We need a right-angle shut-off valve for KF40 vacuum lines, opened by compressed air and switched electrically. It's for people who build pumped chambers and test rigs: it goes in the roughing line or on a chamber port. Both ends are ISO 2861 KF40 flanges at 90°, with faces 65 mm from where the axes cross, so it drops into existing pipework. Plant air is 4 to 8 bar on a G1/8 fitting and must open it fully at 4. Control power is 24 V, 50 Hz. The controller wants to know when it's open and when it's shut, all through one plug. If air or power fails it must shut itself and stay tight, with up to 2 bar absolute on either port and vacuum on the other. It also has to open against a 1 bar difference.

The lines go down to 1e-8 mbar and carry air, nitrogen or argon. Leakage must stay under 1e-9 mbar l/s and no lubricant may reach the gas. Customers ask for 40 l/s of air in molecular flow. They bake the line at 120 °C, and the control gear can come off for that; otherwise it stays under 80 °C. Plan on a million strokes. It hangs from its pipe clamps, so keep it under 2.2 kg. Seen from the side port it has 95 mm of width, and 190 mm of height above the bottom flange face. A technician should be able to renew the vacuum seals with hand tools and leave the valve's body in the line.

We'd make about 1,500 a year, at a middle price: it shouldn't feel cheap, but nobody pays extra for looks. We're a vacuum machine shop with bench assembly. Assembly has a vice and hand tools, and tooling has to be simple enough to pay back at that volume.

**Design reasoning**

**What the forces ask for**

Three load cases set this valve. Shut, it must hold 2 bar absolute under the closure with vacuum above, with no air and no power. Opening, it must break free against 1 bar. Fully open, it must stay there on 4 bar of air, with vacuum in the body pulling it shut.

Flow comes first. A flat plate lifting off a seat round the 40 mm bore opens a curtain of π × 40 × lift. That equals the bore's 1,257 mm² at 10 mm, so I take 14 mm, which gives 1,759 mm².

**Keeping grease and air out of the gas**

The motion has to pass through the vacuum wall. A shaft sliding in an O-ring is cheap, but every stroke carries grease and an air film inward, and the brief rules out the first and nearly rules out the second. I use a metal bellows welded to the plate at one end and to a flange at the other. Stem, spring and guide bush then all sit on its air side.

The bellows is 47 mm outside and 33 mm inside, with 14 folds and a free length of 51 mm. It is 56 mm long when shut and 42 mm when open, so it works between 1.10 and 0.82 of its free length. Three plies of 0.1 mm bend more easily than one thick wall.

**Shutting without air**

A double-acting air cylinder would save the spring, but it lets go when the air fails. So a spring shuts the valve. Placed over the piston, whose top is 122 mm up, a spring 61 mm long would reach 183 mm and leave 7 mm for pilot, switches and lid. Inside the bellows the room is free.

The spring has 4 mm wire, is 30 mm outside and 86 mm free, with 8.25 active coils, so about 18 N/mm. At 60.85 mm it gives 452 N, and at 46.85 mm, fully open, 705 N.

The seat ring touches on a 44.5 mm circle, 1,555 mm². Two bar under it lifts with 311 N. The atmosphere inside the bellows (mean diameter 40 mm, 1,257 mm²) pushes back with 126 N. The stretched bellows pulls up by an estimated 40 N. About 230 N stays on the seat, less some 60 N if friction holds the piston back.

**Opening on 4 bar**

Fully open, air works against 705 N of spring, about 200 N from the bellows and the atmosphere in it, and about 60 N of friction: 965 N. A 59 mm bore less the 12 mm stem has 2,621 mm², which gives 1,048 N at 4 bar. A 55 mm bore would give 905 N and stop short.

The stem's shoulder meets the cylinder's guide boss after 14 mm, so neither spring nor bellows is the stop. Shut, the piston stays 1 mm off the cylinder floor, so the spring load reaches the seat.

**A chamber wider than its door**

Gas must pass all round the 53 mm plate. A 74 mm chamber leaves 10.5 mm there, 2,095 mm². If the mouth were also 74 mm, the seal, screws and rim outside it, which take 14 mm a side, would bring the width to 102 mm, over the 95 allowed. So the mouth is 54 mm, just enough for the plate to come out, and the chamber opens out below it.

That shape can't be bored sensibly from solid. The body is therefore investment cast in 304 stainless round a soluble core, with 3.5 mm chamber walls and filleted corners. Flanges, seat and mouth are then turned. Its four M4 holes are blind and lie outside the body seal, so no thread opens into the vacuum.

**The other pieces**

Valve plate and bellows flange are turned from 316L, the bellows' own grade, with 0.5 mm lips for the laser welds. The plate's dovetail holds a 41 × 3.5 FKM ring, squeezed 0.7 mm (20%) before metal meets metal. The stem is 420 stainless, hardened and ground where it runs.

The cylinder is 6061 aluminium, turned and hard anodised. Its 11.5 mm wall has room for the screws and for air drillings. Piston and switch cam are turned from the same alloy.

A milled manifold carries a bought 15 mm pilot valve on an ISO 15218 face. The pilot exhausts over the piston, so the cylinder doesn't draw in dust.

Two bought roller microswitches read the cam, one at each end of travel. Two switches and the coil need six contacts, so with earth the socket has seven. Switches and socket sit on a bent 2 mm steel bracket. Its 3.1 mm foot holes fit closely on M3 screws, so it goes back as set after a bake.

The cap is moulded ABS with 2 mm walls and one slide for the socket's notch, a simple tool. It rests on two brass standoffs. O-rings, bush, screws, switches, socket and pilot are all catalogue parts.

**Assembly without a press for the spring**

1. Weld the bellows to plate and flange, and leak test the unit.
2. Screw the stem to the plate, fit its neck ring and drop in the spring.
3. Slide on the cylinder with its bush and ring, then piston, washer and locknut.
4. Hold the stem by the 4 mm hexagon in its tip, so that no torque reaches the bellows, and run the nut down. The spring has 24 mm to go and the nut has 30 mm of thread, so it draws the spring in safely.
5. Fit the two M2.5 screws that tie flange to cylinder, then the cam and both vacuum rings.
6. Lower the actuator into the body and tighten four M4 screws.
7. Add the manifold with its pilot, then the bracket with switches and socket, already wired together. Solder the pilot's leads to the socket, set the switches, and fit cap and type plate.

**Check against the brief**

- Flanges KF40 at 90°, faces at 65 mm; G1/8 air port: met.
- Full opening at 4 bar: not shown yet. I calculate 3.7 bar (965 N / 2,621 mm²), with bellows and friction estimated. A spring 8% strong takes it to 3.9, so this margin is thin and needs testing. If it fails, the spring needs a lower rate.
- Air at 8 bar: the pilot is rated for 10. The stem then meets its stop with about 1,130 N to spare, and how the stop takes that a million times is still to be calculated.
- Opening against 1 bar: met. 452 N of spring, 156 N on the plate and 60 N of friction make 668 N, against 1,048 N.
- Shut and tight without air or power at 2 bar: about 170 N left on the seat after friction with pressure below; pressure from the side port presses the plate down. So it stays down, but the force that squeezes the seat ring by 0.7 mm must be worked out before release, and tightness tested.
- 24 V, 50 Hz, both positions, one plug: met. Each switch is set to click about 0.5 mm before its stop. The seat ring is already touching then, but the signal doesn't prove a tight seat.
- 1e-8 mbar and leakage under 1e-9 mbar l/s: to be tested on every valve.
- No lubricant in the gas: met, all grease is behind the bellows.
- 40 l/s: missed narrowly. I estimate 39, still to be measured. More lift would need a longer bellows and a stronger piston. Before release, the buyer must accept 39, or the lift must grow on a stiffer bellows, since a longer one buckles sooner. The model still has the 14 mm lift and the bellows described above.
- 120 °C bake with cap, pilot and switch bracket off, and 80 °C with them on: to be tested.
- A million strokes: to be tested. I estimate about three million for the bellows. The spring's fatigue still needs a sum: it reaches about 900 MPa when open.
- Mass under 2.2 kg: met, 1.98 kg summed over the pieces.
- Width 95 mm and height 190 mm: met at 82 and 170.5 mm, before the customer's air fitting.
- Seals renewed in the line: met. Cap off, four screws out, and the actuator lifts out with both vacuum rings.
- 1,500 a year at a middle price: not costed. That, with the payback of the casting and cap tools, comes before any tooling order.

The weakest spot is the bellows' sideways stability. It has no guide, and I estimate its design limit against buckling at about 1.1 bar inside, and it sees 1 bar. That margin rests on an estimate, so it stays open: the limit must be calculated at both ends of the stroke, and if it falls short the bellows needs a fourth ply, since thicker ones would tire sooner. It also goes on test first.

design.py (build123d, millimetres) builds the pieces and their assembly, and ends with product, the parts list, where each made piece names the folder of its shop programs. Its other words: bodies: what moves as one, the first standing still; joins: how the copies of a body hold; joints: a tree, each at 0 in the pose drawn; after: joints that move first; stops: copies that meet at the end of a range; followers: pushed along until they touch; springs: their two ends; order: each copy with the way it comes from, and how far; show: about six seconds of the product at work; stands: false if it is held, hung or bolted down; mounted: what a wall, door or bench holds; yearly: how many are made in a year; spec: the ratings, loads, sizes and flows of such a product; harnesses: wires and cables with their ends, holds and runs, cut to length. Part 1 of 2:

FILE: design.py
"""KF40 right-angle vacuum valve: bellows sealed, opened by air through a solenoid pilot, shut by a spring, with two position switches."""
from math import cos, radians, sin, sqrt, tan

from build123d import *


EDGE, LEAD_IN = 0.3, 1.5  # broken edges; tapers that a seal slides over
PITCH = {2: 0.4, 2.5: 0.45, 3: 0.5, 4: 0.7, 8: 1.25}  # ISO metric coarse
CORE = {1.6: 1.25, 2: 1.6, 2.5: 2.05, 3: 2.5, 4: 3.3, 8: 6.8}
CLEAR = {2: 2.2, 2.5: 2.9, 3: 3.4, 4: 4.5}
SCREW, SCREW_TAP, SCREW_MOUTH, SUNK_HEAD, SMALL_SCREW = 3, 8, 3.5, 6.72, 2
THREAD, THREAD_LEAD, RELIEF_D, RELIEF_W = 8, 0.8, 6.4, 2.5  # M8 at both ends of the stem

# Flanges: ISO 2861 KF40
KF_D, KF_RIM, KF_SLOPE, KF_RECESS_D, KF_RECESS = 55, 3, 15, 41.2, 2.5
KF_NECK_D, KF_NECK = 44, 6.5  # turned band behind each flange
KF_ROOT = KF_RIM + (KF_D - KF_NECK_D) / 2 * tan(radians(KF_SLOPE))
LEG = 65

# Body
BODY_D, BODY_LOW, BODY_TOP, BODY_ROUND, BODY_CHAMFER, BLEND = 81, 39, 109, 2.5, 0.5, 1.5
PORT_D, NECK_D, FLARE = 40, 44.5, 11
LOW_FLARE, LOW_NECK, SIDE_FLARE, SIDE_NECK = 24, 34.5, 14, 36  # from each flange's face
SEAT_Z = 40
SEAT_D, GUTTER = 51, 1
CHAMBER_D, CHAMBER_LOW, CHAMBER_TOP, MOUTH_D = 74, 42, 86.5, 54  # cored out wide, so that gas passes all round the plate
REGISTER_D, REGISTER_Z = 77, 105.5
BODY_RING, REBATE_D, REBATE = (54, 3), 62.6, 2.3  # face seal; O-rings are bore x cord
BOLT, BOLT_L, BOLT_R, BOLT_TAP, BOLT_ANGLES = 4, 40, 35, 10, (60, 120, 240, 300)
SEAM = 0.2  # over the body's rim, so that the screws clamp the bellows flange alone
CYLINDER_Z = BODY_TOP + SEAM
TAG_Z, TAG_H, TAG_ARC, TAG_T = 84.5, 24, 54, 0.5  # type plate
TAG_RECESS_W, TAG_RECESS_H, TAG_R = 39, 27, 39.5

# Valve plate, bellows, spring and bellows flange
STROKE = 14
PLATE_D, PLATE_T, STUD_L, STUD_TAP = 53, 4.5, 12, 14
SEAT_RING = (41, 3.5)  # 60 Shore A, so that the plate stays on the seat against 2 bar
DOVE_W, DOVE_DEEP, DOVE_ANGLE, DOVE_ROUND, DOVE_ENTRY = 6, 2.8, 60, 0.25, 6.3
DOVE_MOUTH = DOVE_W - 2 * DOVE_DEEP / tan(radians(DOVE_ANGLE))  # before its lips are rounded
FOLDS = 14
BELLOWS_D, BELLOWS_BORE, BELLOWS_FREE, PLIES, BELLOWS_PLY = 47, 33, 51, 3, 0.1  # thin plies against fatigue, three against squirm
CUFF_D = BELLOWS_D - 2  # each end is trimmed just past a crest
WELD_D, WELD_LIP, WELD_RELIEF_D, WELD_RELIEF = 47.5, 0.5, 44, 1  # thin lips for the two welds
BACK_D, BACK_H = CUFF_D - 0.1, 0.85  # centres the cuff and backs the end flank, so that the weld does not flex
WELD_H = WELD_RELIEF + WELD_LIP
COLLAR_H = WELD_H + BACK_H
PLATE_H = PLATE_T + COLLAR_H
FLANGE_D, FLANGE_T, FLANGE_BORE = REGISTER_D - 0.2, CYLINDER_Z - REGISTER_Z, 32
HUB_D, HUB_H = 55, 2  # carries the body ring
TIE, TIE_L, TIE_HEAD, TIE_ANGLES = 2.5, 10, 5.6, (90, 270)  # the flange lifts out with the cylinder
TIE_SUNK = 0.2
BELLOWS_Z, STEM_Z = SEAT_Z + PLATE_T + WELD_H, SEAT_Z + PLATE_H
BELLOWS_L = REGISTER_Z - HUB_H - WELD_H - BELLOWS_Z
SPIGOT_D, SPIGOT = FLANGE_BORE - 0.1, 1.5  # centres the cylinder and seats the spring
SPRING_D, SPRING_WIRE, SPRING_COILS, SPRING_FREE = 30, 4, 8.25, 86  # 450 N shut, 700 N open
SPRING_L = CYLINDER_Z - SPIGOT - STEM_Z

# Cylinder, heights from its joint face
RING_D, RING_H, RING_CHAMFER, CYLINDER_H = 82, 25, 0.5, 28
LIP_D = 77.5  # centres the cap
BORE_D, FLOOR = 59, 5
BOSS_D, BOSS_L, GLAND_D = 20.5, 16, 12.2
BUSH_D, BUSH_L = 14, 15
STEM_RING, STEM_GROOVE_D, STEM_GROOVE_W, STEM_GROOVE_Z = (12, 2), 15.4, 2.6, -13
AIR_ANGLE, AIR_Z, AIR_MOUTH, SPOT_D, SPOT_R = -45, 12, 10, 16, 40.2
AIR_D, AIR_PITCH, AIR_CORE, AIR_TAP, AIR_DEEP = 9.73, 0.907, 8.8, 8.1, 9.5  # ISO 228 G1/8; depths for a push-in fitting with 6 of thread
FEED_D, FEED_R = 2.5, 33.5  # up the wall to the pilot, and down again
INLET_D, INLET_H, INLET_Z = 13, 1.5, FLOOR + 0.2  # side notch into the room under the piston
VENT_D, VENT_W, VENT_DEEP, VENT_FROM = 3, 4, 1, 12.5  # the bellows breathes into the cap

# Piston, stem and cam
PISTON_Z = CYLINDER_Z + FLOOR + 1
PISTON_D, PISTON_T, SKIRT_D, SKIRT_H = BORE_D - 0.3, 7, 52, 1.5
PISTON_BORE, PISTON_MOUTH = 8.5, 9.3  # clears the thread and leads in the neck ring
PISTON_RING, PISTON_GROOVE_D, PISTON_GROOVE_W = (54, 2.5), 54.7, 3.1
PISTON_GROOVE_Z = (SKIRT_H + PISTON_T) / 2
ROD_D, UNDERCUT_D, UNDERCUT_W = 12, 11.4, 1.5
TRACK_D, JOURNAL_D, JOURNAL_L = ROD_D - 0.03, PISTON_BORE - 0.05, 6  # ground, for bush and piston
STOP_H = CYLINDER_Z - BOSS_L - STROKE - STEM_Z
SHOULDER_H = PISTON_Z - STEM_Z
NECK_RING, NECK_GROOVE_D, NECK_GROOVE_W, NECK_GROOVE_H = (6, 1.5), 6.1, 2, SHOULDER_H + PISTON_T / 2
JOURNAL_END = SHOULDER_H + JOURNAL_L
THREAD_START = SHOULDER_H + PISTON_T + UNDERCUT_W
THREAD_L = 30  # the locknut lets the spring right down before it comes off
STEM_L = THREAD_START + THREAD_L
KEY, KEY_PLAY, KEY_DEEP, KEY_HOLE = 4, 0.05, 5, 7  # a hexagon key in the tip keeps torque off the bellows
WASHER_T, NUT_H, NUT_COLLAR, NUT_FLATS = 1.6, 6.8, 2.4, 13
CAM_D, CAM_END_D, CAM_HUB, CAM_RAMP, CAM_LAND, CAM_FLATS_L = 21, 16.5, 9.5, 4, 1, 6
CAM_H = CAM_HUB + 2 * CAM_RAMP + CAM_LAND
CAM_Z = PISTON_Z + PISTON_T + WASHER_T + NUT_H + NUT_COLLAR

# Cap
CAP_H, CAP_WALL, CAP_ROUND, DRAFT = 36, 2, 1.5, 0.75
CAP_GAP = 0.3  # under the rim, so that the cap seats on its standoffs
CAP_Z, DECK_Z = CYLINDER_Z + RING_H + CAP_GAP, CYLINDER_Z + CYLINDER_H
CAP_TOP_D = RING_D - 2 * CAP_H * tan(radians(DRAFT))
NOTCH_W, CHEEK_X, CHEEK_LOW, CHEEK_T, RIB_DRAFT = 31, -31, 3.5, 1.1, 0.5
NOTCH_X, NOTCH_H = CHEEK_X + CAP_WALL, CAP_H - CAP_WALL
STANDOFF_L, STANDOFF_R, STANDOFF_ANGLES, PAD_D = 30, 34, (90, 270), 6.5  # the cap's fixing
PAD_T = CAP_Z + CAP_H - DECK_Z - STANDOFF_L

# Bracket, socket and switches; heights from the cylinder's top
SHEET, BEND_R = 2, 1.6
PANEL_X, PANEL_W, PANEL_H = -33, 29.5, 29
SOCKET_Z, SOCKET_EAR_R, SOCKET_FLANGE, PIN_R = 15, 16, 2, 5
PANEL_HOLE, PIN_BACK = 18, 7
TAB_Y, TAB_LOW, TAB_SLIT = -8.5, 1, 4.6  # the panel's corner stays flat under the socket's lower screw
SW_L, SW_H, SW_T, SW_BELOW, SW_PITCH, SW_HOLE, SW_SCREW = 12.8, 6.5, 5.8, 1.5, 6.5, 2, 1.6
SW_HINGE, SW_LIFT, SW_PRESSED, SW_TRAVEL = (-5.4, 5.3, SW_T / 2), 12.5, 9, 10.5
SW_LUGS, SW_LUG_L, SW_LUG_W = (-5.08, 0, 5.08), 3.5, 1.2
SW_SET, SHUT_Z, OPEN_Z = 11.3, 13, 20.6  # cam to screws, and heights: each roller ends on a ramp and clicks 0.5 before the stop
SW_ADJUST = 1  # each way in slots: a switch is set on the cam, 0.3 past its click
SW_Y = CAM_D / 2 + SW_SET
NUT_PLATE_L, NUT_PLATE_W, NUT_PLATE_T = 11, 5, 2
BASE_X, BASE_W, BASE_ROUND = -28.5, 52, 4
FOOT_HOLE = 3.1  # close on its screws, so that the bracket goes back as it was set
POST_X, POST_GAP, POST_H = SW_T / 2, CAM_D + 2, 27
EARTH, EARTH_L, EARTH_WASHER, TERMINAL_T = (-14, 20), 8, 0.5, 0.75

# Pilot valve and its manifold, which with the bracket covers the cylinder
MANIFOLD_D, MANIFOLD_X, MANIFOLD_T, SCALLOP_W = 76.5, 8, 13, 9
MANIFOLD_SCREW_L, MANIFOLD_ANGLES = 20, (-18, 40)
FEED_RING, FEED_SEAT_D, FEED_SEAT = (2.5, 1.5), 5.7, 1.15
CROSS_Z, PLUG_L, PLUG_TAP = 3.4, 3, 5  # plugged cross drillings
PILOT_PORT, PILOT_PITCH, PILOT_SCREWS, PILOT_OFFSET = 1.6, 3.8, 9.7, 1.4  # ISO 15218 face of a 15 mm pilot
PILOT_W, PILOT_H, PILOT_BLOCK, COIL_L, COIL_H = 15, 15, 16, 26, 17
PILOT_SEAL, PILOT_SEAL_T, PILOT_RECESS = (12.4, 4.8), 1.3, 1
PILOT_R, PILOT_TAP = 29.3, 6  # axis to its supply port; depth for its screws


def polar(radius, angles):
    return [(radius * cos(radians(a)), radius * sin(radians(a))) for a in angles]


def flared(length):
    return NECK_D + 2 * length * tan(radians(FLARE))


BOLTS, STANDOFFS = polar(BOLT_R, BOLT_ANGLES), polar(STANDOFF_R, STANDOFF_ANGLES)
TIES, MANIFOLD_SCREWS = polar(BOLT_R, TIE_ANGLES), polar(STANDOFF_R, MANIFOLD_ANGLES)
SUPPLY, PILOT_IN = polar(FEED_R, [AIR_ANGLE]) + polar(PILOT_R, [AIR_ANGLE])
PILOT_OUT, PILOT_EXHAUST = [(PILOT_IN[0], PILOT_IN[1] + n * PILOT_PITCH) for n in (1, 2)]
PILOT_HOLES = [(side * PILOT_SCREWS / 2, -PILOT_OFFSET) for side in (1, -1)]
DRIVE = (sqrt(FEED_R**2 - PILOT_OUT[1]**2), PILOT_OUT[1])
INLET = tuple(c * (1 - INLET_D / 2 / FEED_R) for c in DRIVE)
CROSS_HOLES = [(Rot(0, 0, AIR_ANGLE) * Pos(MANIFOLD_D / 2, 0, CROSS_Z) * Rot(0, 90, 0), MANIFOLD_D / 2 - PILOT_R + 1),
               (Pos(MANIFOLD_X, DRIVE[1], CROSS_Z) * Rot(0, -90, 0), DRIVE[0] - MANIFOLD_X + 0.5)]
FEET = [(BASE_X + BASE_ROUND, side * (BASE_W / 2 - BASE_ROUND)) for side in (1, -1)]
EARS = polar(SOCKET_EAR_R, (135, 315))
PINS = [*polar(PIN_R, (-60, 0, 60, 240, 180, 120)), (0, 0)]
SIDE_PORT = Plane((-LEG, 0, LEG), x_dir=(0, 0, 1), z_dir=(1, 0, 0))
AIR_PORT = Plane(Rot(0, 0, AIR_ANGLE) * Pos(SPOT_R, 0, AIR_Z) * Plane.YZ.location)
PANEL = Plane((PANEL_X, 0, SOCKET_Z), x_dir=(0, -1, 0), z_dir=(-1, 0, 0)).location
SWITCHES = [Plane((POST_X, -SW_Y, SHUT_Z), x_dir=(0, 0, -1), z_dir=(1, 0, 0)).offset(-SW_T).location,
            Plane((POST_X, SW_Y, OPEN_Z), x_dir=(0, 0, 1), z_dir=(1, 0, 0)).offset(-SW_T).location]
SWITCH_HOLES = [at * Pos(x, 0, SW_T) * Rot(180, 0, 0) for at in SWITCHES for x in (-SW_PITCH / 2, SW_PITCH / 2)]
EAR_HOLES = [PANEL * Pos(*ear) for ear in EARS]

# Turned outlines as (diameter, height), each from the end at which it is cut
KF_BACK = [(KF_D, KF_RIM - EDGE), (KF_D - 2 * EDGE, KF_RIM + EDGE * tan(radians(KF_SLOPE))), (KF_NECK_D, KF_ROOT)]
KF_OUTSIDE = [(KF_D - 2 * EDGE, 0), (KF_D, EDGE), *KF_BACK, (KF_NECK_D, KF_NECK), (NECK_D, KF_NECK)]
KF_INSIDE = [(KF_RECESS_D + 2 * EDGE, 0), (KF_RECESS_D, EDGE), (KF_RECESS_D, KF_RECESS), (PORT_D, KF_RECESS)]
MOUTH = [(REGISTER_D + 2 * EDGE, BODY_TOP), (REGISTER_D, BODY_TOP - EDGE), (REGISTER_D, REGISTER_Z), (REBATE_D + 2 * EDGE, REGISTER_Z),
         (REBATE_D, REGISTER_Z - EDGE), (REBATE_D, REGISTER_Z - REBATE), (MOUTH_D + 2 * EDGE, REGISTER_Z - REBATE), (MOUTH_D, REGISTER_Z - REBATE - EDGE)]
COLLAR = [(BACK_D, COLLAR_H), (BACK_D, WELD_H), (WELD_D, WELD_H), (WELD_D, 0)]
PLATE_TOP = [(RELIEF_D, PLATE_H + STUD_L), (THREAD, PLATE_H + STUD_L - THREAD_LEAD), (THREAD, PLATE_H), *[(d, PLATE_T + h) for d, h in COLLAR],
             (PLATE_D - 2 * EDGE, PLATE_T), (PLATE_D, PLATE_T - EDGE), (PLATE_D, 0)]
FLANGE_OUTSIDE = [*[(d, -HUB_H - h) for d, h in COLLAR], (HUB_D - 2 * EDGE, -HUB_H), (HUB_D, EDGE - HUB_H), (HUB_D, 0),
                  (FLANGE_D - 2 * EDGE, 0), (FLANGE_D, EDGE), (FLANGE_D, FLANGE_T)]
CYLINDER_UNDER = [(BOSS_D - 1, -BOSS_L), (BOSS_D, 1 - BOSS_L), (BOSS_D, -SPIGOT), (SPIGOT_D - 2 * EDGE, -SPIGOT),
                  (SPIGOT_D, EDGE - SPIGOT), (SPIGOT_D, 0), (RING_D - 2 * RING_CHAMFER, 0), (RING_D, RING_CHAMFER)]
FLANGE_INSIDE = [(FLANGE_BORE + 2 * EDGE, FLANGE_T), (FLANGE_BORE, FLANGE_T - EDGE), (FLANGE_BORE, -HUB_H - COLLAR_H)]
CYLINDER_LIP = [(LIP_D - 1, CYLINDER_H), (LIP_D, CYLINDER_H - 1), (LIP_D, RING_H), (RING_D - 2 * EDGE, RING_H), (RING_D, RING_H - EDGE)]
CYLINDER_BORE = [(BORE_D + 1, CYLINDER_H), (BORE_D, CYLINDER_H - LEAD_IN), (BORE_D, FLOOR)]
BUSH_SEAT = [(BUSH_D + 2 * EDGE, FLOOR), (BUSH_D, FLOOR - 0.8), (BUSH_D, FLOOR - BUSH_L), (GLAND_D, FLOOR - BUSH_L), (GLAND_D, -BOSS_L)]
PISTON_OUTSIDE = [(PISTON_D - 2 * EDGE, PISTON_T), (PISTON_D, PISTON_T - EDGE), (PISTON_D, SKIRT_H)]
PISTON_UNDER = [(SKIRT_D - 2 * SKIRT_H, 0), (SKIRT_D, SKIRT_H)]
PISTON_INSIDE = [(PISTON_MOUTH, 0), (PISTON_BORE, 1.1), (PISTON_BORE, PISTON_T)]
STEM_OUTSIDE = [(RELIEF_D, STEM_L), (THREAD, STEM_L - THREAD_LEAD), (THREAD, THREAD_START), (JOURNAL_D, THREAD_START - EDGE),
                (JOURNAL_D, SHOULDER_H), (ROD_D - 1, SHOULDER_H), (TRACK_D, SHOULDER_H - LEAD_IN),
                (TRACK_D, STOP_H), (BOSS_D - 1, STOP_H), (BOSS_D, STOP_H - 1), (BOSS_D, 0)]
STEM_NECK = [(JOURNAL_D, JOURNAL_END), (RELIEF_D, THREAD_START - UNDERCUT_W), (RELIEF_D, THREAD_START)]
CAM_OUTSIDE = [(CAM_END_D, 0), (CAM_END_D, CAM_HUB), (CAM_D, CAM_HUB + CAM_RAMP), (CAM_D, CAM_H - CAM_RAMP), (CAM_END_D, CAM_H)]


def half(*outline):
    """The half section of a round piece, from (diameter, height) corners."""
    with BuildSketch(Plane.XZ, mode=Mode.PRIVATE) as section:
        with BuildLine():
            Polyline([(d / 2, z) for d, z in outline], close=True)
        make_face()
    return section.sketch


def band(inner, outer, middle, width):
    """The half section of a groove or a plain ring."""
    low, high = middle - width / 2, middle + width / 2
    return half((inner, low), (outer, low), (outer, high), (inner, high))


def rims(part, d, z):
    return part.edges().filter_by(GeomType.CIRCLE).filter_by(lambda e: abs(e.radius - d / 2) + abs(e.arc_center.Z - z) < 0.01)


def drilled(size, depth):
    """How deep the core hole of a blind thread goes."""
    return depth + 3 * PITCH[size]


def tapped(size, depth):
    Hole(size / 2, depth)
    Hole(CORE[size] / 2, drilled(size, depth))


def make_neck(straight, length, stock):
    """A cast flange on its flaring tube."""
    root = KF_ROOT + 2 * stock
    with BuildPart() as neck:
        revolve(half((0, -stock), (KF_D + 2 * stock, -stock), (KF_D + 2 * stock, KF_RIM + stock), (NECK_D, root),
                     (NECK_D, straight), (flared(length - straight), length), (0, length)))
        fillet(rims(neck, NECK_D, root), 0.8)
    return neck.part


def make_chamber(stock):
    """The room from the seat up to the mouth."""
    seat, floor, top, mouth = SEAT_Z + stock, SEAT_Z - GUTTER, BODY_TOP + stock, MOUTH_D - 2 * stock
    with BuildPart() as chamber:
        revolve(half((0, seat), (SEAT_D, seat), (SEAT_D, floor), (CHAMBER_D, CHAMBER_LOW), (CHAMBER_D, CHAMBER_TOP),
                     (mouth, CHAMBER_TOP + (CHAMBER_D - mouth) / 2), (mouth, top), (0, top)))
        fillet(rims(chamber, CHAMBER_D, CHAMBER_LOW) + rims(chamber, CHAMBER_D, CHAMBER_TOP), BLEND)
        fillet(rims(chamber, SEAT_D, floor), 0.6)
    return chamber.part


def make_casting(stock=0):
    """The body as cast, with stock on the flanges, the seat, the mouth and the top."""
    low_neck, side_neck, chamber = make_neck(LOW_FLARE, LOW_NECK, stock), make_neck(SIDE_FLARE, SIDE_NECK, stock), make_chamber(stock)
    root_d, top = flared(LOW_NECK - LOW_FLARE), BODY_TOP + stock
    with BuildPart() as recess:
        with BuildSketch(Plane.XZ):
            with Locations((0, TAG_Z)):
                RectangleRounded(TAG_RECESS_W, TAG_RECESS_H, 1)
        extrude(amount=-BODY_D)
        Cylinder(TAG_R, 2 * BODY_TOP, mode=Mode.SUBTRACT)
    with BuildPart() as casting:
        add(low_neck)
        revolve(half((0, LOW_NECK), (root_d, LOW_NECK), (BODY_D, BODY_LOW), (BODY_D, top), (0, top)))
        fillet(rims(casting, BODY_D, BODY_LOW) + rims(casting, root_d, LOW_NECK), BODY_ROUND)
        add(SIDE_PORT * side_neck)
        fillet(casting.edges(Select.NEW), BLEND)
        add(chamber, mode=Mode.SUBTRACT)
        with BuildSketch(Plane.XY.offset(-stock), SIDE_PORT.offset(-stock)):
            Circle(PORT_D / 2)
        extrude(amount=LEG, mode=Mode.SUBTRACT)
        add(recess.part, mode=Mode.SUBTRACT)
    return casting.part


def make_body():
    casting = make_casting()
    with BuildPart() as body:
        add(casting)
        for port in (Plane.XY, SIDE_PORT):
            revolve(port * half(*KF_OUTSIDE, (KF_D + 2, KF_NECK), (KF_D + 2, 0)), port.location.z_axis, mode=Mode.SUBTRACT)
            revolve(port * half(*KF_INSIDE, (0, KF_RECESS), (0, 0)), port.location.z_axis, mode=Mode.SUBTRACT)
        revolve(half(*MOUTH, (0, MOUTH[-1][1]), (0, BODY_TOP)), mode=Mode.SUBTRACT)
        chamfer(rims(body, BODY_D, BODY_TOP), BODY_CHAMFER)
        with Locations((0, 0, REGISTER_Z)), Locations(*BOLTS):
            tapped(BOLT, BOLT_TAP)
    return body.part


def make_type_plate():
    with BuildPart() as plate:
        revolve(band(2 * TAG_R, 2 * (TAG_R + TAG_T), 0, TAG_H), revolution_arc=TAG_ARC)
    return plate.part


def make_valve_plate():
    middle = sum(SEAT_RING)
    with BuildPart() as plate:
        revolve(half((0, 0), (0, PLATE_H + STUD_L), *PLATE_TOP))
        revolve(band(RELIEF_D, THREAD, PLATE_H + RELIEF_W / 2, RELIEF_W), mode=Mode.SUBTRACT)
        revolve(band(WELD_RELIEF_D, WELD_D, PLATE_T + WELD_RELIEF / 2, WELD_RELIEF), mode=Mode.SUBTRACT)
        revolve(half((middle - DOVE_MOUTH, 0), (middle + DOVE_MOUTH, 0), (middle + DOVE_W, DOVE_DEEP), (middle - DOVE_W, DOVE_DEEP)), mode=Mode.SUBTRACT)
        fillet(rims(plate, middle - DOVE_MOUTH, 0) + rims(plate, middle + DOVE_MOUTH, 0), DOVE_ROUND)
        with Locations((0, middle / 2)):
            Hole(DOVE_ENTRY / 2, DOVE_DEEP)  # lets the cutter in and vents the dovetail
    return plate.part


def make_bellows():
    with BuildPart() as bellows:
        revolve(band(BELLOWS_BORE, BELLOWS_D, BELLOWS_L / 2, BELLOWS_L))  # the envelope of its folds
        for end in (0, BELLOWS_L):  # room inside each cuff
            revolve(band(BELLOWS_BORE, CUFF_D, end, 2 * BACK_H), mode=Mode.SUBTRACT)
    return bellows.part


def make_bellows_flange():
    with BuildPart() as flange:
        revolve(half(*FLANGE_OUTSIDE, *FLANGE_INSIDE))
        revolve(band(WELD_RELIEF_D, WELD_D, -HUB_H - WELD_RELIEF / 2, WELD_RELIEF), mode=Mode.SUBTRACT)
        with Locations(*BOLTS):
            Hole(CLEAR[BOLT] / 2)
        with Locations(*TIES), Locations(Rot(180, 0, 0)):
            CounterSinkHole(CLEAR[TIE] / 2, TIE_HEAD / 2 + TIE_SUNK, counter_sink_angle=90)
    return flange.part


def make_spring():
    with BuildPart() as spring:
        revolve(band(SPRING_D - 2 * SPRING_WIRE, SPRING_D, SPRING_L / 2, SPRING_L))
    return spring.part


def make_stem():
    with BuildPart() as stem:
        revolve(half((0, 0), (0, STEM_L), *STEM_OUTSIDE))
        revolve(half(*STEM_NECK, (ROD_D, THREAD_START), (ROD_D, JOURNAL_END)), mode=Mode.SUBTRACT)
        revolve(band(NECK_GROOVE_D, ROD_D, NECK_GROOVE_H, NECK_GROOVE_W), mode=Mode.SUBTRACT)
        revolve(band(UNDERCUT_D, ROD_D, STOP_H + UNDERCUT_W / 2, UNDERCUT_W), mode=Mode.SUBTRACT)
        with BuildSketch(Plane.XY.offset(STEM_L)):
            RegularPolygon((KEY + KEY_PLAY) / 2, 6, major_radius=False)
        extrude(amount=-KEY_DEEP, mode=Mode.SUBTRACT)
        with Locations((0, 0, STEM_L)):
            Hole(KEY / 2, KEY_HOLE)
        with Locations(Rot(180, 0, 0)):
            tapped(THREAD, STUD_TAP)
    return stem.part


def make_cylinder():
    with BuildPart() as cylinder:
        revolve(half(*CYLINDER_UNDER, *CYLINDER_LIP[::-1], *CYLINDER_BORE, *BUSH_SEAT))
        revolve(band(GLAND_D, STEM_GROOVE_D, STEM_GROOVE_Z, STEM_GROOVE_W), mode=Mode.SUBTRACT)
        with Locations((0, 0, CYLINDER_H)):
            with Locations(*BOLTS):
                Hole(CLEAR[BOLT] / 2)
            with Locations(*FEET, *STANDOFFS, *MANIFOLD_SCREWS):
                tapped(SCREW, SCREW_TAP)
                CounterSinkHole(SCREW / 2, SCREW_MOUTH / 2, SCREW, 90)
            with Locations((BOLT_R, 0)):
                Hole(VENT_D / 2)
            for at, z in ((SUPPLY, AIR_Z), (DRIVE, INLET_Z)):
                with Locations(at):
                    Hole(FEED_D / 2, CYLINDER_H - z)
        with BuildSketch(Plane.XY.offset(INLET_Z)), Locations(INLET):
            Circle(INLET_D / 2)
        extrude(amount=INLET_H, mode=Mode.SUBTRACT)
        with Locations(*TIES), Locations(Rot(180, 0, 0)):
            tapped(TIE, SCREW_TAP)
        with BuildSketch(Plane.XY.offset(VENT_DEEP)):
            SlotCenterPoint(((VENT_FROM + BOLT_R) / 2, 0), (BOLT_R, 0), VENT_W)
        extrude(amount=-VENT_DEEP - SPIGOT, mode=Mode.SUBTRACT)
        with BuildSketch(AIR_PORT):
            Circle(SPOT_D / 2)
        extrude(amount=RING_D / 2, mode=Mode.SUBTRACT)
        with Locations(AIR_PORT):
            CounterSinkHole(AIR_D / 2, AIR_MOUTH / 2, AIR_TAP, 90)
            Hole(AIR_CORE / 2, AIR_DEEP)
    return cylinder.part


def make_piston():
    with BuildPart() as piston:
        revolve(half(*PISTON_UNDER, *PISTON_OUTSIDE[::-1], *PISTON_INSIDE[::-1]))
        revolve(band(PISTON_GROOVE_D, PISTON_D, PISTON_GROOVE_Z, PISTON_GROOVE_W), mode=Mode.SUBTRACT)
    return piston.part


def make_cam():
    with BuildPart() as cam:
        revolve(half((0, 0), *CAM_OUTSIDE, (0, CAM_H)))
        with BuildSketch():
            Circle(CAM_D)
            Rectangle(CAM_D, NUT_FLATS, mode=Mode.SUBTRACT)
        extrude(amount=CAM_FLATS_L, mode=Mode.SUBTRACT)
        Hole(THREAD / 2)
    return cam.part


def manifold_plan():
    with BuildSketch(mode=Mode.PRIVATE) as plan:
        Circle(MANIFOLD_D / 2)
        split(bisect_by=Plane.YZ.offset(MANIFOLD_X))
        Circle(POST_GAP / 2, mode=Mode.SUBTRACT)
        for rim, bolt in zip(polar(MANIFOLD_D / 2, BOLT_ANGLES), BOLTS):
            SlotCenterPoint(rim, bolt, SCALLOP_W, mode=Mode.SUBTRACT)
    return plan.sketch


def make_manifold():
    with BuildPart() as manifold:
        extrude(manifold_plan(), MANIFOLD_T)
        with Locations(*MANIFOLD_SCREWS, (BOLT_R, 0)):  # screws and vent
            Hole(CLEAR[SCREW] / 2)
        with Locations(SUPPLY, DRIVE), Locations(Rot(180, 0, 0)):
            CounterBoreHole(FEED_D / 2, FEED_SEAT_D / 2, FEED_SEAT, CROSS_Z + FEED_D)
        with Locations((0, 0, MANIFOLD_T)):
            with Locations(PILOT_IN, PILOT_OUT):
                Hole(PILOT_PORT / 2, MANIFOLD_T - CROSS_Z)
            with Locations(PILOT_EXHAUST):
                Hole(PILOT_PORT / 2)  # spent air fills the room over the piston, so that no dust is drawn in
            with Locations(PILOT_OUT), Locations(*PILOT_HOLES):
                tapped(SCREW, PILOT_TAP)
        for at, depth in CROSS_HOLES:
            with Locations(at):
                CounterBoreHole(CORE[SCREW] / 2, SCREW / 2, PLUG_TAP, depth)
    return manifold.part


def make_nut_plate():
    with BuildPart() as plate:
        Box(NUT_PLATE_L, NUT_PLATE_W, NUT_PLATE_T)
        with GridLocations(SW_PITCH, 0, 2, 1):
            Hole(SW_SCREW / 2)
    return plate.part


def make_bracket():
    back = POST_X + SHEET
    with BuildPart() as bracket:
        with BuildSketch(Plane.XZ) as channel:
            Polygon((PANEL_X, 0), (back, 0), (back, POST_H), (POST_X, POST_H), (POST_X, SHEET),
                    (PANEL_X + SHEET, SHEET), (PANEL_X + SHEET, PANEL_H), (PANEL_X, PANEL_H), align=None)
            fillet(channel.vertices().group_by(Axis.Y)[1], BEND_R)
            fillet(channel.vertices().group_by(Axis.Y)[0], BEND_R + SHEET)
        extrude(amount=BASE_W / 2, both=True)
        with BuildSketch() as plan:
            Rectangle(-2 * BASE_X, BASE_W)
            fillet(plan.vertices(), BASE_ROUND)
            Rectangle(-2 * PANEL_X, PANEL_W)
            SlotCenterPoint((POST_GAP / 2, 0), (POST_GAP, 0), POST_GAP, mode=Mode.SUBTRACT)
        extrude(amount=PANEL_H, mode=Mode.INTERSECT)
        with BuildSketch(Plane.YZ.offset(PANEL_X)), Locations((TAB_Y + SHEET, TAB_SLIT)):
            Rectangle(PANEL_W, PANEL_H, align=Align.MAX)
        extrude(amount=BASE_X - PANEL_X, mode=Mode.SUBTRACT)
        with BuildSketch(Plane.YZ.offset(PANEL_X)), Locations((TAB_Y, TAB_SLIT)):
            Rectangle(PANEL_W / 2 + TAB_Y, TAB_SLIT - TAB_LOW, align=Align.MAX)
        extrude(amount=SHEET)
        with Locations(*FEET):
            Hole(FOOT_HOLE / 2)
        with Locations(PANEL):
            Hole(PANEL_HOLE / 2, SHEET)
        with Locations(*EAR_HOLES):
            Hole(SMALL_SCREW / 2, SHEET + 1)
        with Locations(EARTH):
            Hole(SCREW / 2)
        with BuildSketch(*SWITCH_HOLES):
            SlotCenterToCenter(2 * SW_ADJUST, SW_HOLE, rotation=90)
        extrude(amount=-SHEET, mode=Mode.SUBTRACT)
    return bracket.part


def make_cap_outside():
    brow = sqrt(CAP_TOP_D**2 - NOTCH_W**2) / 2
    with BuildPart() as outside:
        revolve(half((0, 0), (RING_D, 0), (CAP_TOP_D, CAP_H), (0, CAP_H)))
        fillet(rims(outside, CAP_TOP_D, CAP_H), CAP_ROUND)
        split(bisect_by=Plane((-brow, 0, CAP_H), z_dir=(1, 0, -tan(radians(2 * DRAFT)))))  # flat across the notch
        with Locations((0, 0, CAP_H)), Locations(*STANDOFFS):
            CounterSinkHole(CLEAR[SCREW] / 2, SUNK_HEAD / 2, PAD_T, 90)
    return outside.part


def make_cap_room():
    inner_d, roof_d, roof = RING_D - 2 * CAP_WALL, CAP_TOP_D - 2 * CAP_WALL, CAP_H - CAP_WALL
    with BuildPart() as room:
        revolve(half((0, 0), (inner_d, 0), (roof_d, roof), (0, roof)))
        with BuildSketch(Plane.XY.offset(CAP_H - PAD_T)), Locations(*STANDOFFS):
            Circle(PAD_D / 2)
        extrude(amount=PAD_T, mode=Mode.SUBTRACT)
        with BuildSketch(Plane((CHEEK_X, 0, CHEEK_LOW))):  # cheeks close the notch beside the bracket
            Rectangle(RING_D / 4, NOTCH_W + 2 * CHEEK_T, align=(Align.MAX, Align.CENTER))
        extrude(amount=CAP_H, taper=-RIB_DRAFT, mode=Mode.SUBTRACT)
        fillet(room.edges().group_by(Axis.Z)[-1], CAP_WALL / 4)
    return room.part


def make_cap_notch():
    """The socket's window, which widens outward."""
    with BuildPart() as notch:
        with BuildSketch(Plane.YZ.offset(NOTCH_X)):
            Trapezoid(NOTCH_W, NOTCH_H, 90 - RIB_DRAFT, align=(Align.CENTER, Align.MIN))
        extrude(amount=-RING_D / 4, taper=-RIB_DRAFT)
    return notch.part


def make_cap():
    outside, room, notch = make_cap_outside(), make_cap_room(), make_cap_notch()
    with BuildPart() as cap:
        add(outside)
        add(room, mode=Mode.SUBTRACT)
        add(notch, mode=Mode.SUBTRACT)
    return cap.part


# Bought parts
def make_o_ring(bore, cord):
    with BuildPart() as ring:
        Torus((bore + cord) / 2, cord / 2)
    return ring.part


def make_sleeve(bore, outside, length):
    with BuildPart() as sleeve:
        revolve(band(bore, outside, length / 2, length))
    return sleeve.part


def make_socket_screw(d, length, head, key):
    with BuildPart() as screw:
        revolve(half((0, -length), (d, -length), (d, 0), (head, 0), (head, d), (0, d)))
        chamfer(rims(screw, head, d) + rims(screw, d, -length), d / 10)
        with BuildSketch(Plane.XY.offset(d)):
            RegularPolygon(key / 2, 6, major_radius=False)
        extrude(amount=-0.55 * d, mode=Mode.SUBTRACT)
    return screw.part


def make_pan_screw(d, length, head):
    high = 0.8 * d
    with BuildPart() as screw:
        revolve(half((0, -length), (d, -length), (d, 0), (head, 0), (head, high), (0, high)))
        fillet(rims(screw, head, high), high / 2)
        with BuildSketch(Plane.XY.offset(high)):
            Rectangle(head / 2, d / 4)
            Rectangle(d / 4, head / 2)
        extrude(amount=-0.6 * high, mode=Mode.SUBTRACT)
    return screw.part


def make_sunk_screw(d, length, head, key):
    with BuildPart() as screw:
        revolve(half((0, -length), (d, -length), (d, (d - head) / 2), (head, 0), (0, 0)))
        with BuildSketch():
            RegularPolygon(key / 2, 6, major_radius=False)
        extrude(amount=-d / 2, mode=Mode.SUBTRACT)
    return screw.part


def make_standoff():
    with BuildPart() as standoff:
        with BuildSketch():
            RegularPolygon(5.5 / 2, 6, major_radius=False, rotation=30)
        extrude(amount=STANDOFF_L)
        Cylinder(SCREW / 2, 6, align=(Align.CENTER, Align.CENTER, Align.MAX))
        with Locations((0, 0, STANDOFF_L)):
            Hole(SCREW / 2, 6)
    return standoff.part


def make_nut(d, flats, high, collar=0):
    with BuildPart() as nut:
        with BuildSketch():
            RegularPolygon(flats / 2, 6, major_radius=False)
        extrude(amount=high)
        if collar:  # holds the nylon ring
            Cylinder(0.47 * flats, high + collar, align=(Align.CENTER, Align.CENTER, Align.MIN))
            chamfer(nut.edges().group_by(Axis.Z)[-1], 0.07 * flats)
        Hole(d / 2)
    return nut.part


def make_earth_stud():
    with BuildPart() as stud:
        Cylinder(SCREW / 2, EARTH_L, align=(Align.CENTER, Align.CENTER, Align.MIN))  # its head sinks flush into the sheet
    return stud.part


def make_socket_shell():
    with BuildPart() as shell:
        with BuildSketch():
            Circle(14)
            SlotCenterPoint((0, 0), EARS[0], 5)
        extrude(amount=SOCKET_FLANGE)
        revolve(band(22, 26, SOCKET_FLANGE, 2), mode=Mode.SUBTRACT)
        revolve(half((0, -4), (17.6, -4), (17.6, 0), (22, 0), (22, 3), (25, 3), (25, 6), (24, 6.5), (21.5, 6.5), (21.5, 9),
                     (18, 9), (18, 10), (19, 10), (19, 13), (18, 13.5), (0, 13.5)))
        Hole(7.5)
        with Locations(*EARS):
            Hole(CLEAR[SMALL_SCREW] / 2)
        with Locations((0, 0, 6)), PolarLocations(12, 2, 70):  # spanner slots
            Box(2, 4, 2, mode=Mode.SUBTRACT)
        with Locations((0, 0, 10)), PolarLocations(7.5, 1, -30):  # key
            Box(2, 2, 6)
    return shell.part


def make_socket_insert():
    with BuildPart() as insert:
        revolve(half((0, -4), (15, -4), (15, 7), (0, 7)))
        with Locations(*PINS):
            Hole(0.75)
    return insert.part


def make_socket_pins():
    with BuildPart() as pins:
        with BuildSketch(Plane.XY.offset(-PIN_BACK)), Locations(*PINS):
            Circle(0.75)
        extrude(amount=19)
        fillet(pins.edges().group_by(Axis.Z)[-1], 0.5)
    return pins.part


def make_switch_case():
    with BuildPart() as case:
        with Locations((0, SW_H / 2 - SW_BELOW, SW_T / 2)):
            Box(SW_L, SW_H, SW_T)
        chamfer(case.edges().filter_by(Axis.Z), 0.4)
        with GridLocations(SW_PITCH, 0, 2, 1):
            Hole(SW_HOLE / 2)
        with Locations(SW_HINGE):
            Cylinder(0.65, 3.4, mode=Mode.SUBTRACT)
    return case.part


def make_switch_lever():
    reach, rise, wide = 10.8, 3.4, 3.2
    with BuildPart() as lever:
        Cylinder(0.6, wide)
        Box(reach, 0.3, wide, align=(Align.MIN, Align.CENTER, Align.CENTER))
        with Locations(*[(reach, rise / 2 + 0.3, z) for z in (wide / 2 - 0.15, 0.15 - wide / 2)]):
            Box(2, rise + 0.9, 0.3)
        with Locations((reach, rise)):
            Cylinder(2.4, wide - 0.6)
    return lever.part


def make_switch_lugs():
    with BuildPart() as lugs:
        with Locations(*[(x, -SW_BELOW - SW_LUG_L / 2, SW_T / 2) for x in SW_LUGS]):
            Box(0.5, SW_LUG_L, SW_LUG_W)
    return lugs.part


def make_plug():
    with BuildPart() as plug:
        Cylinder(SCREW / 2, PLUG_L, align=(Align.CENTER, Align.CENTER, Align.MAX))
        with BuildSketch():
            RegularPolygon(0.75, 6, major_radius=False)
        extrude(amount=-1.2, mode=Mode.SUBTRACT)
    return plug.part


def make_pilot_valve():
    with BuildPart() as valve:
        Box(PILOT_W, PILOT_BLOCK, PILOT_H, align=(Align.CENTER, Align.CENTER, Align.MIN))
        fillet(valve.edges().filter_by(Axis.Z).group_by(Axis.Y)[0], 1)
        with BuildSketch():
            SlotOverall(*PILOT_SEAL, rotation=90)
        extrude(amount=PILOT_RECESS, mode=Mode.SUBTRACT)
        with GridLocations(0, PILOT_PITCH, 1, 3):
            Hole(PILOT_PORT / 2, 4)
        with Locations(*PILOT_HOLES):
            Hole(1.6)
    return valve.part


def make_pilot_seal():
    with BuildPart() as seal:
        with BuildSketch(Plane.XY.offset(PILOT_RECESS / 2)):
            SlotOverall(*PILOT_SEAL, rotation=90)
            with GridLocations(0, PILOT_PITCH, 1, 3):
                Circle(1, mode=Mode.SUBTRACT)
        extrude(amount=PILOT_SEAL_T / 2, both=True)
    return seal.part


def make_pilot_coil():
    with BuildPart() as coil:
        with BuildSketch(Plane.XZ.offset(-PILOT_BLOCK / 2)), Locations((0, COIL_H / 2 + 0.3)):
            RectangleRounded(PILOT_W, COIL_H, 1.5)
        extrude(amount=-COIL_L)
    return coil.part

DECK = Pos(0, 0, DECK_Z)
PILOT = Pos(*PILOT_OUT, MANIFOLD_T)

if __name__ == "__main__":
    bolt, foot_screw = make_socket_screw(BOLT, BOLT_L, 7, 3), make_pan_screw(SCREW, 8, 5.6)
    ear_screw, switch_screw, nut_plate = make_pan_screw(SMALL_SCREW, 4, 4), make_pan_screw(SW_SCREW, 10, 3.2), make_nut_plate()
    tie, long_screw = make_sunk_screw(TIE, TIE_L, TIE_HEAD, 1.5), make_pan_screw(SCREW, MANIFOLD_SCREW_L, 5.6)
    plug, feed_ring = make_plug(), make_o_ring(*FEED_RING)
    standoff, cap_screw = make_standoff(), make_sunk_screw(SCREW, 8, SUNK_HEAD, 2)
    case, lever, lugs = make_switch_case(), make_switch_lever(), make_switch_lugs()
    assembly = Compound(children=[
        Pos(0, 0, 0) * make_body(),  # Body-1
        Location((0, 0, TAG_Z), 90 - TAG_ARC / 2) * make_type_plate(),  # Type plate-1
        Pos(0, 0, SEAT_Z) * make_valve_plate(),  # Valve plate-1
        Pos(0, 0, SEAT_Z + DOVE_DEEP - SEAT_RING[1] / 2) * make_o_ring(*SEAT_RING),  # Seat O-ring-1
        Pos(0, 0, BELLOWS_Z) * make_bellows(),  # Bellows-1
        Pos(0, 0, REGISTER_Z) * make_bellows_flange(),  # Bellows flange-1
        *[Pos(*at, REGISTER_Z + TIE_SUNK) * Rot(180, 0, 0) * tie for at in TIES],  # Flange screw
        Pos(0, 0, REGISTER_Z - REBATE / 2) * make_o_ring(*BODY_RING),  # Body O-ring-1
        Pos(0, 0, STEM_Z) * make_stem(),  # Stem-1
        Pos(0, 0, STEM_Z) * make_spring(),  # Spring-1
        Pos(0, 0, CYLINDER_Z) * make_cylinder(),  # Cylinder-1
        Pos(0, 0, CYLINDER_Z + FLOOR - BUSH_L) * make_sleeve(ROD_D, BUSH_D, BUSH_L),  # Guide bush-1
        Pos(0, 0, CYLINDER_Z + STEM_GROOVE_Z) * make_o_ring(*STEM_RING),  # Stem O-ring-1
        Pos(0, 0, PISTON_Z) * make_piston(),  # Piston-1
        Pos(0, 0, PISTON_Z + PISTON_GROOVE_Z) * make_o_ring(*PISTON_RING),  # Piston O-ring-1
        Pos(0, 0, STEM_Z + NECK_GROOVE_H) * make_o_ring(*NECK_RING),  # Neck O-ring-1
        Pos(0, 0, PISTON_Z + PISTON_T) * make_sleeve(8.4, 16, WASHER_T),  # Washer-1
        Pos(0, 0, PISTON_Z + PISTON_T + WASHER_T) * make_nut(THREAD, NUT_FLATS, NUT_H, NUT_COLLAR),  # Locknut-1
        *[DECK * Pos(*at) * bolt for at in BOLTS],  # Bonnet screw
        Pos(0, 0, CAM_Z) * make_cam(),  # Cam-1
        *[DECK * Pos(*at, FEED_SEAT / 2) * feed_ring for at in (SUPPLY, DRIVE)],  # Feed O-ring
        DECK * make_manifold(),  # Manifold-1
        *[DECK * at * plug for at, _ in CROSS_HOLES],  # Manifold plug
        *[DECK * Pos(*at, MANIFOLD_T) * long_screw for at in MANIFOLD_SCREWS],  # Manifold screw
        DECK * PILOT * make_pilot_valve(),  # Pilot valve-1
        DECK * PILOT * make_pilot_seal(),  # Pilot seal-1
        DECK * PILOT * make_pilot_coil(),  # Pilot coil-1
        *[DECK * PILOT * Pos(*at, PILOT_H) * long_screw for at in PILOT_HOLES],  # Pilot screw
        DECK * make_bracket(),  # Bracket-1
        DECK * Pos(*EARTH) * make_earth_stud(),  # Earth stud-1
        DECK * Pos(*EARTH, SHEET) * make_sleeve(3.2, 7, EARTH_WASHER),  # Earth washer-1
        DECK * Pos(*EARTH, SHEET + EARTH_WASHER + TERMINAL_T) * make_nut(SCREW, 5.5, 2.4, 1.6),  # Earth nut-1
        *[DECK * Pos(*at, SHEET) * foot_screw for at in FEET],  # Bracket screw
        *[DECK * at * case for at in SWITCHES],  # Switch case
        *[DECK * at * lugs for at in SWITCHES],  # Switch terminals
        DECK * SWITCHES[0] * Location(SW_HINGE, SW_LIFT - SW_PRESSED) * lever,  # Switch lever-1
        DECK * SWITCHES[1] * Location(SW_HINGE, SW_LIFT) * lever,  # Switch lever-2
        *[DECK * at * Pos(0, 0, SW_T) * switch_screw for at in SWITCH_HOLES],  # Switch screw
        *[DECK * at * Pos(0, 0, SW_T + SHEET + NUT_PLATE_T / 2) * nut_plate for at in SWITCHES],  # Nut plate
        DECK * PANEL * make_socket_shell(),  # Socket shell-1
        DECK * PANEL * make_socket_insert(),  # Socket insert-1
        DECK * PANEL * make_socket_pins(),  # Socket pins-1
        *[DECK * at * Pos(0, 0, SOCKET_FLANGE) * ear_screw for at in EAR_HOLES],  # Socket screw
        *[DECK * Location(at, 90) * standoff for at in STANDOFFS],  # Standoff
        Pos(0, 0, CAP_Z) * make_cap(),  # Cap-1
        *[Pos(*at, CAP_Z + CAP_H) * cap_screw for at in STANDOFFS],  # Cap screw
    ])


def place(at, *point):
    """A point of a part on the bracket or the manifold, in the product's frame."""
    return list((DECK * at * Pos(*point)).position)


def o_ring(size):
    return {"bought": "ORING {}x{}".format(*size), "material": "rubber FKM", "finish": "black rubber"}


def thread(male, d, start, end):
    return {"male": male, "d": d, "pitch": PITCH[d], "from": [0, 0, start], "to": [0, 0, end]}


def soldered(copy, out, pins):
    return {"on": copy, "by": "solder", "at": [sum(c) / len(pins) for c in zip(*pins.values())], "out": out, "pins": pins}


def cups(*numbers):
    return soldered("Socket pins-1", [1, 0, 0], {str(n): place(PANEL, *PINS[n - 1], -PIN_BACK) for n in numbers})


def terminals(n):
    return soldered(f"Switch terminals-{n}", [-1, 0, 0],
                    {pin: place(SWITCHES[n - 1], x, 1 - SW_BELOW - SW_LUG_L, (SW_T - SW_LUG_W) / 2) for pin, x in zip(CONTACTS, SW_LUGS)})


def copies(name, count):
    return [f"{name}-{n + 1}" for n in range(count)]


def put(*names, way=(0, 0, 1), travel=40):
    return {"put": list(names), "from": way, "travel": travel}


CONTACTS = ("COM", "NO")
SOLENOID = "3/2 solenoid pilot valve, 15 mm, ISO 15218, normally closed, orifice 1.1, 10 bar, 24 V 50 Hz 2.5 W, with seal and leads"
SWITCH = "subminiature microswitch with lever, roller, 13 x 6, 3 A, solder lugs"
SOCKET = "round screw-locking flange socket, 6 pins and earth, 50 V, 5 A"
LOCKED = [("Valve plate-1", "Stem-1"), ("Cam-1", "Stem-1"), *zip(copies("Switch screw", 4), sorted(2 * copies("Nut plate", 2))),
          *[(screw, "Manifold-1") for screw in copies("Manifold plug", 2) + copies("Pilot screw", 2)],
          *[(screw, "Body-1") for screw in copies("Bonnet screw", 4)], *[(screw, "Bracket-1") for screw in copies("Socket screw", 2)],
          *[(screw, "Cylinder-1") for screw in copies("Bracket screw", 2) + copies("Standoff", 2) + copies("Manifold screw", 2)]]
product = {
    "name": "KF40 pneumatic angle valve",
    "yearly": 1500,
    "pieces": {
        "Body": {"folder": "body", "material": "stainless steel 304", "finish": "blasted stainless steel"},
        "Type plate": {"folder": "type_plate", "material": "aluminium 5052-H32", "finish": "black anodised"},
        "Valve plate": {"folder": "valve_plate", "material": "stainless steel 316L", "finish": "stainless steel",
                        "threads": [thread(True, THREAD, PLATE_H + RELIEF_W, PLATE_H + STUD_L)]},
        "Bellows": {"folder": "bellows", "material": "stainless steel 316L", "finish": "stainless steel"},
        "Bellows flange": {"folder": "bellows_flange", "material": "stainless steel 316L", "finish": "stainless steel"},
        "Stem": {"folder": "stem", "material": "stainless steel 420", "finish": "stainless steel",
                 "threads": [thread(False, THREAD, 0, STUD_TAP), thread(True, THREAD, THREAD_START, STEM_L)]},
        "Spring": {"folder": "spring", "material": "spring steel", "finish": "blackened steel"},  # dark phosphate
        "Cylinder": {"folder": "cylinder", "material": "aluminium 6061-T6", "finish": "black anodised"},
        "Piston": {"folder": "piston", "material": "aluminium 6061-T6", "finish": "aluminium"},
        "Cam": {"folder": "cam", "material": "aluminium 6061-T6", "finish": "anodised aluminium", "threads": [thread(False, THREAD, 0, CAM_H)]},
        "Manifold": {"folder": "manifold", "material": "aluminium 6061-T6", "finish": "aluminium"},
        "Nut plate": {"folder": "nut_plate", "material": "brass C360", "finish": "brass"},
        "Bracket": {"folder": "bracket", "material": "mild steel S235", "finish": "black zinc"},
        "Cap": {"folder": "cap", "material": "ABS", "finish": "#ecdc10 plastic"},
        "Seat O-ring": o_ring(SEAT_RING),
        "Body O-ring": o_ring(BODY_RING),
        "Stem O-ring": o_ring(STEM_RING),
        "Piston O-ring": o_ring(PISTON_RING),
        "Neck O-ring": o_ring(NECK_RING),
        "Feed O-ring": o_ring(FEED_RING),
        "Guide bush": {"bought": "wrapped composite bush 12 x 14 x 15", "material": "mild steel strip with sintered bronze and PTFE lining", "finish": "tin-plated steel", "grams": 4.6},
        "Washer": {"bought": "ISO7089 M8"},
        "Locknut": {"bought": "ISO7040 M8"},
        "Bonnet screw": {"bought": "ISO4762 M4x40"},
        "Flange screw": {"bought": "ISO10642 M2.5x10"},
        "Manifold screw": {"bought": "ISO7045 M3x20"},
        "Manifold plug": {"bought": "ISO4026 M3x3"},
        "Pilot screw": {"bought": "ISO7045 M3x20"},
        "Bracket screw": {"bought": "ISO7045 M3x8"},
        "Switch screw": {"bought": "ISO7045 M1.6x10"},
        "Earth stud": {"bought": "STUD M3x8"},
        "Earth washer": {"bought": "ISO7089 M3"},
        "Earth nut": {"bought": "ISO10511 M3"},
        "Socket screw": {"bought": "ISO7045 M2x4"},
        "Cap screw": {"bought": "ISO10642 M3x8"},
        "Standoff": {"bought": "male-female hexagon standoff M3 x 30 + 6, 5.5 across flats, brass", "material": "brass", "finish": "brass", "grams": 6.7,
                     "threads": [thread(True, SCREW, -0.75, -6), thread(False, SCREW, STANDOFF_L, STANDOFF_L - 6)]},
        "Pilot valve": {"bought": SOLENOID, "material": "pbt", "finish": "black plastic", "grams": 8},
        "Pilot seal": {"bought": SOLENOID, "material": "rubber NBR", "finish": "black rubber", "grams": 0.1},
        "Pilot coil": {"bought": SOLENOID, "material": "pa6 over copper", "finish": "black plastic", "grams": 28},
        "Switch case": {"bought": SWITCH, "material": "pbt", "finish": "black plastic", "grams": 0.45},
        "Switch lever": {"bought": SWITCH, "material": "stainless steel 301", "finish": "stainless steel", "grams": 0.2},
        "Switch terminals": {"bought": SWITCH, "material": "brass", "finish": "silver-plated", "grams": 0.07},
        "Socket shell": {"bought": SOCKET, "material": "zinc alloy, nickel plated", "finish": "nickel", "grams": 24},
        "Socket insert": {"bought": SOCKET, "material": "phenolic", "finish": "black plastic", "grams": 2.5},
        "Socket pins": {"bought": SOCKET, "material": "brass, silver plated", "finish": "silver-plated", "grams": 2},
    },
    "bodies": {
        "frame": ["Body-1"],
        "poppet": ["Valve plate-1", "Seat O-ring-1", "Stem-1", "Piston-1", "Piston O-ring-1", "Neck O-ring-1", "Washer-1", "Locknut-1", "Cam-1"],
        "shut lever": ["Switch lever-1"],
        "open lever": ["Switch lever-2"],
    },
    "joins": [
        ["Bellows-1", "Bellows flange-1", "weld"],  # by laser, all round from the vacuum side; its moving end is welded likewise to the valve plate
        ["Guide bush-1", "Cylinder-1", "press"],
        ["Earth stud-1", "Bracket-1", "press"],  # self-clinching
        ["Socket insert-1", "Socket shell-1", "press"], ["Socket pins-1", "Socket insert-1", "press"],  # one unit as sold
        ["Type plate-1", "Body-1", "glue"],
        *[[*pair, "glue"] for pair in LOCKED],  # screwed home on medium thread locker, and undone with hand tools
    ],
    "joints": [  # the switches also slide in their slots, to be set once and locked
        {"name": "lift", "type": "slide", "on": "frame", "moves": "poppet", "at": [0, 0, CYLINDER_Z], "axis": [0, 0, 1], "range": [0, STROKE]},
        {"name": "shut switch", "type": "hinge", "on": "frame", "moves": "shut lever", "at": place(SWITCHES[0], *SW_HINGE), "axis": [-1, 0, 0],
         "range": [-SW_PRESSED, SW_TRAVEL - SW_PRESSED]},
        {"name": "open switch", "type": "hinge", "on": "frame", "moves": "open lever", "at": place(SWITCHES[1], *SW_HINGE), "axis": [-1, 0, 0],
         "range": [0, SW_TRAVEL]},
    ],
    "stops": [{"joint": "lift", "at": 0, "between": ["Valve plate-1", "Body-1"]},
              {"joint": "lift", "at": STROKE, "between": ["Stem-1", "Cylinder-1"]}],
    "followers": [{"joint": "shut switch", "between": ["Switch lever-1", "Cam-1"], "toward": -1},
                  {"joint": "open switch", "between": ["Switch lever-2", "Cam-1"], "toward": -1}],
    "springs": [{"copy": "Spring-1", "from": ["poppet", [0, 0, STEM_Z]], "to": ["frame", [0, 0, STEM_Z + SPRING_L]]},
                {"copy": "Bellows-1", "from": ["poppet", [0, 0, BELLOWS_Z]], "to": ["frame", [0, 0, BELLOWS_Z + BELLOWS_L]]}],  # a seal that flexes
    "order": [
        put("Body-1"),
        {"group": "bonnet", "steps": [put("Cylinder-1"), put("Stem O-ring-1", way=(0, 0, -1)), put("Guide bush-1")]},
        {"group": "piston", "steps": [put("Piston-1"), put("Piston O-ring-1")]},  # bore, stem and both sliding rings get PFPE grease
        {"group": "actuator", "steps": [
            put("Valve plate-1"), put("Bellows-1"), put("Bellows flange-1"), put("Stem-1", travel=70),
            put("Neck O-ring-1"),  # over a thin sleeve on the thread
            put("Spring-1", travel=110), put("@bonnet", travel=70), put("@piston"), put("Washer-1"),
            put("Locknut-1"),  # draws the spring down; 6 N m
            put(*copies("Flange screw", 2), way=(0, 0, -1), travel=80),  # in after the locknut, and out before it
            put("Cam-1"), put("Seat O-ring-1", way=(0, 0, -1)), put("Body O-ring-1", way=(0, 0, -1), travel=70)]},
        put("@actuator", travel=80),
        put(*copies("Bonnet screw", 4)),
        {"group": "pilot", "steps": [
            put("Manifold-1"), *[put(name, way=tuple(at.z_axis.direction)) for name, (at, _) in zip(copies("Manifold plug", 2), CROSS_HOLES)],  # on thread sealant
            put("Pilot valve-1", "Pilot seal-1", "Pilot coil-1"), put(*copies("Pilot screw", 2)), put(*copies("Feed O-ring", 2), way=(0, 0, -1))]},
        put("@pilot"),
        put(*copies("Manifold screw", 2)),
        {"group": "indicator", "steps": [
            put("Bracket-1"), put("Earth stud-1", way=(0, 0, -1)),
            *[put(f"Switch case-{n}", f"Switch lever-{n}", f"Switch terminals-{n}") for n in (1, 2)],
            put(*copies("Nut plate", 2), way=(1, 0, 0)), put(*copies("Switch screw", 4), way=(-1, 0, 0)),
            put("Socket shell-1", "Socket insert-1", "Socket pins-1", way=(-1, 0, 0)),
            put(*copies("Socket screw", 2), way=(-1, 0, 0)), put("Earth washer-1"), put("Earth nut-1")]},
        put("@indicator", way=(-1, 0, 0), travel=50),
        put(*copies("Bracket screw", 2)),
        put(*copies("Standoff", 2)),
        put("Cap-1"),
        put(*copies("Cap screw", 2)),
        put("Type plate-1", way=(0, 1, 0)),
    ],
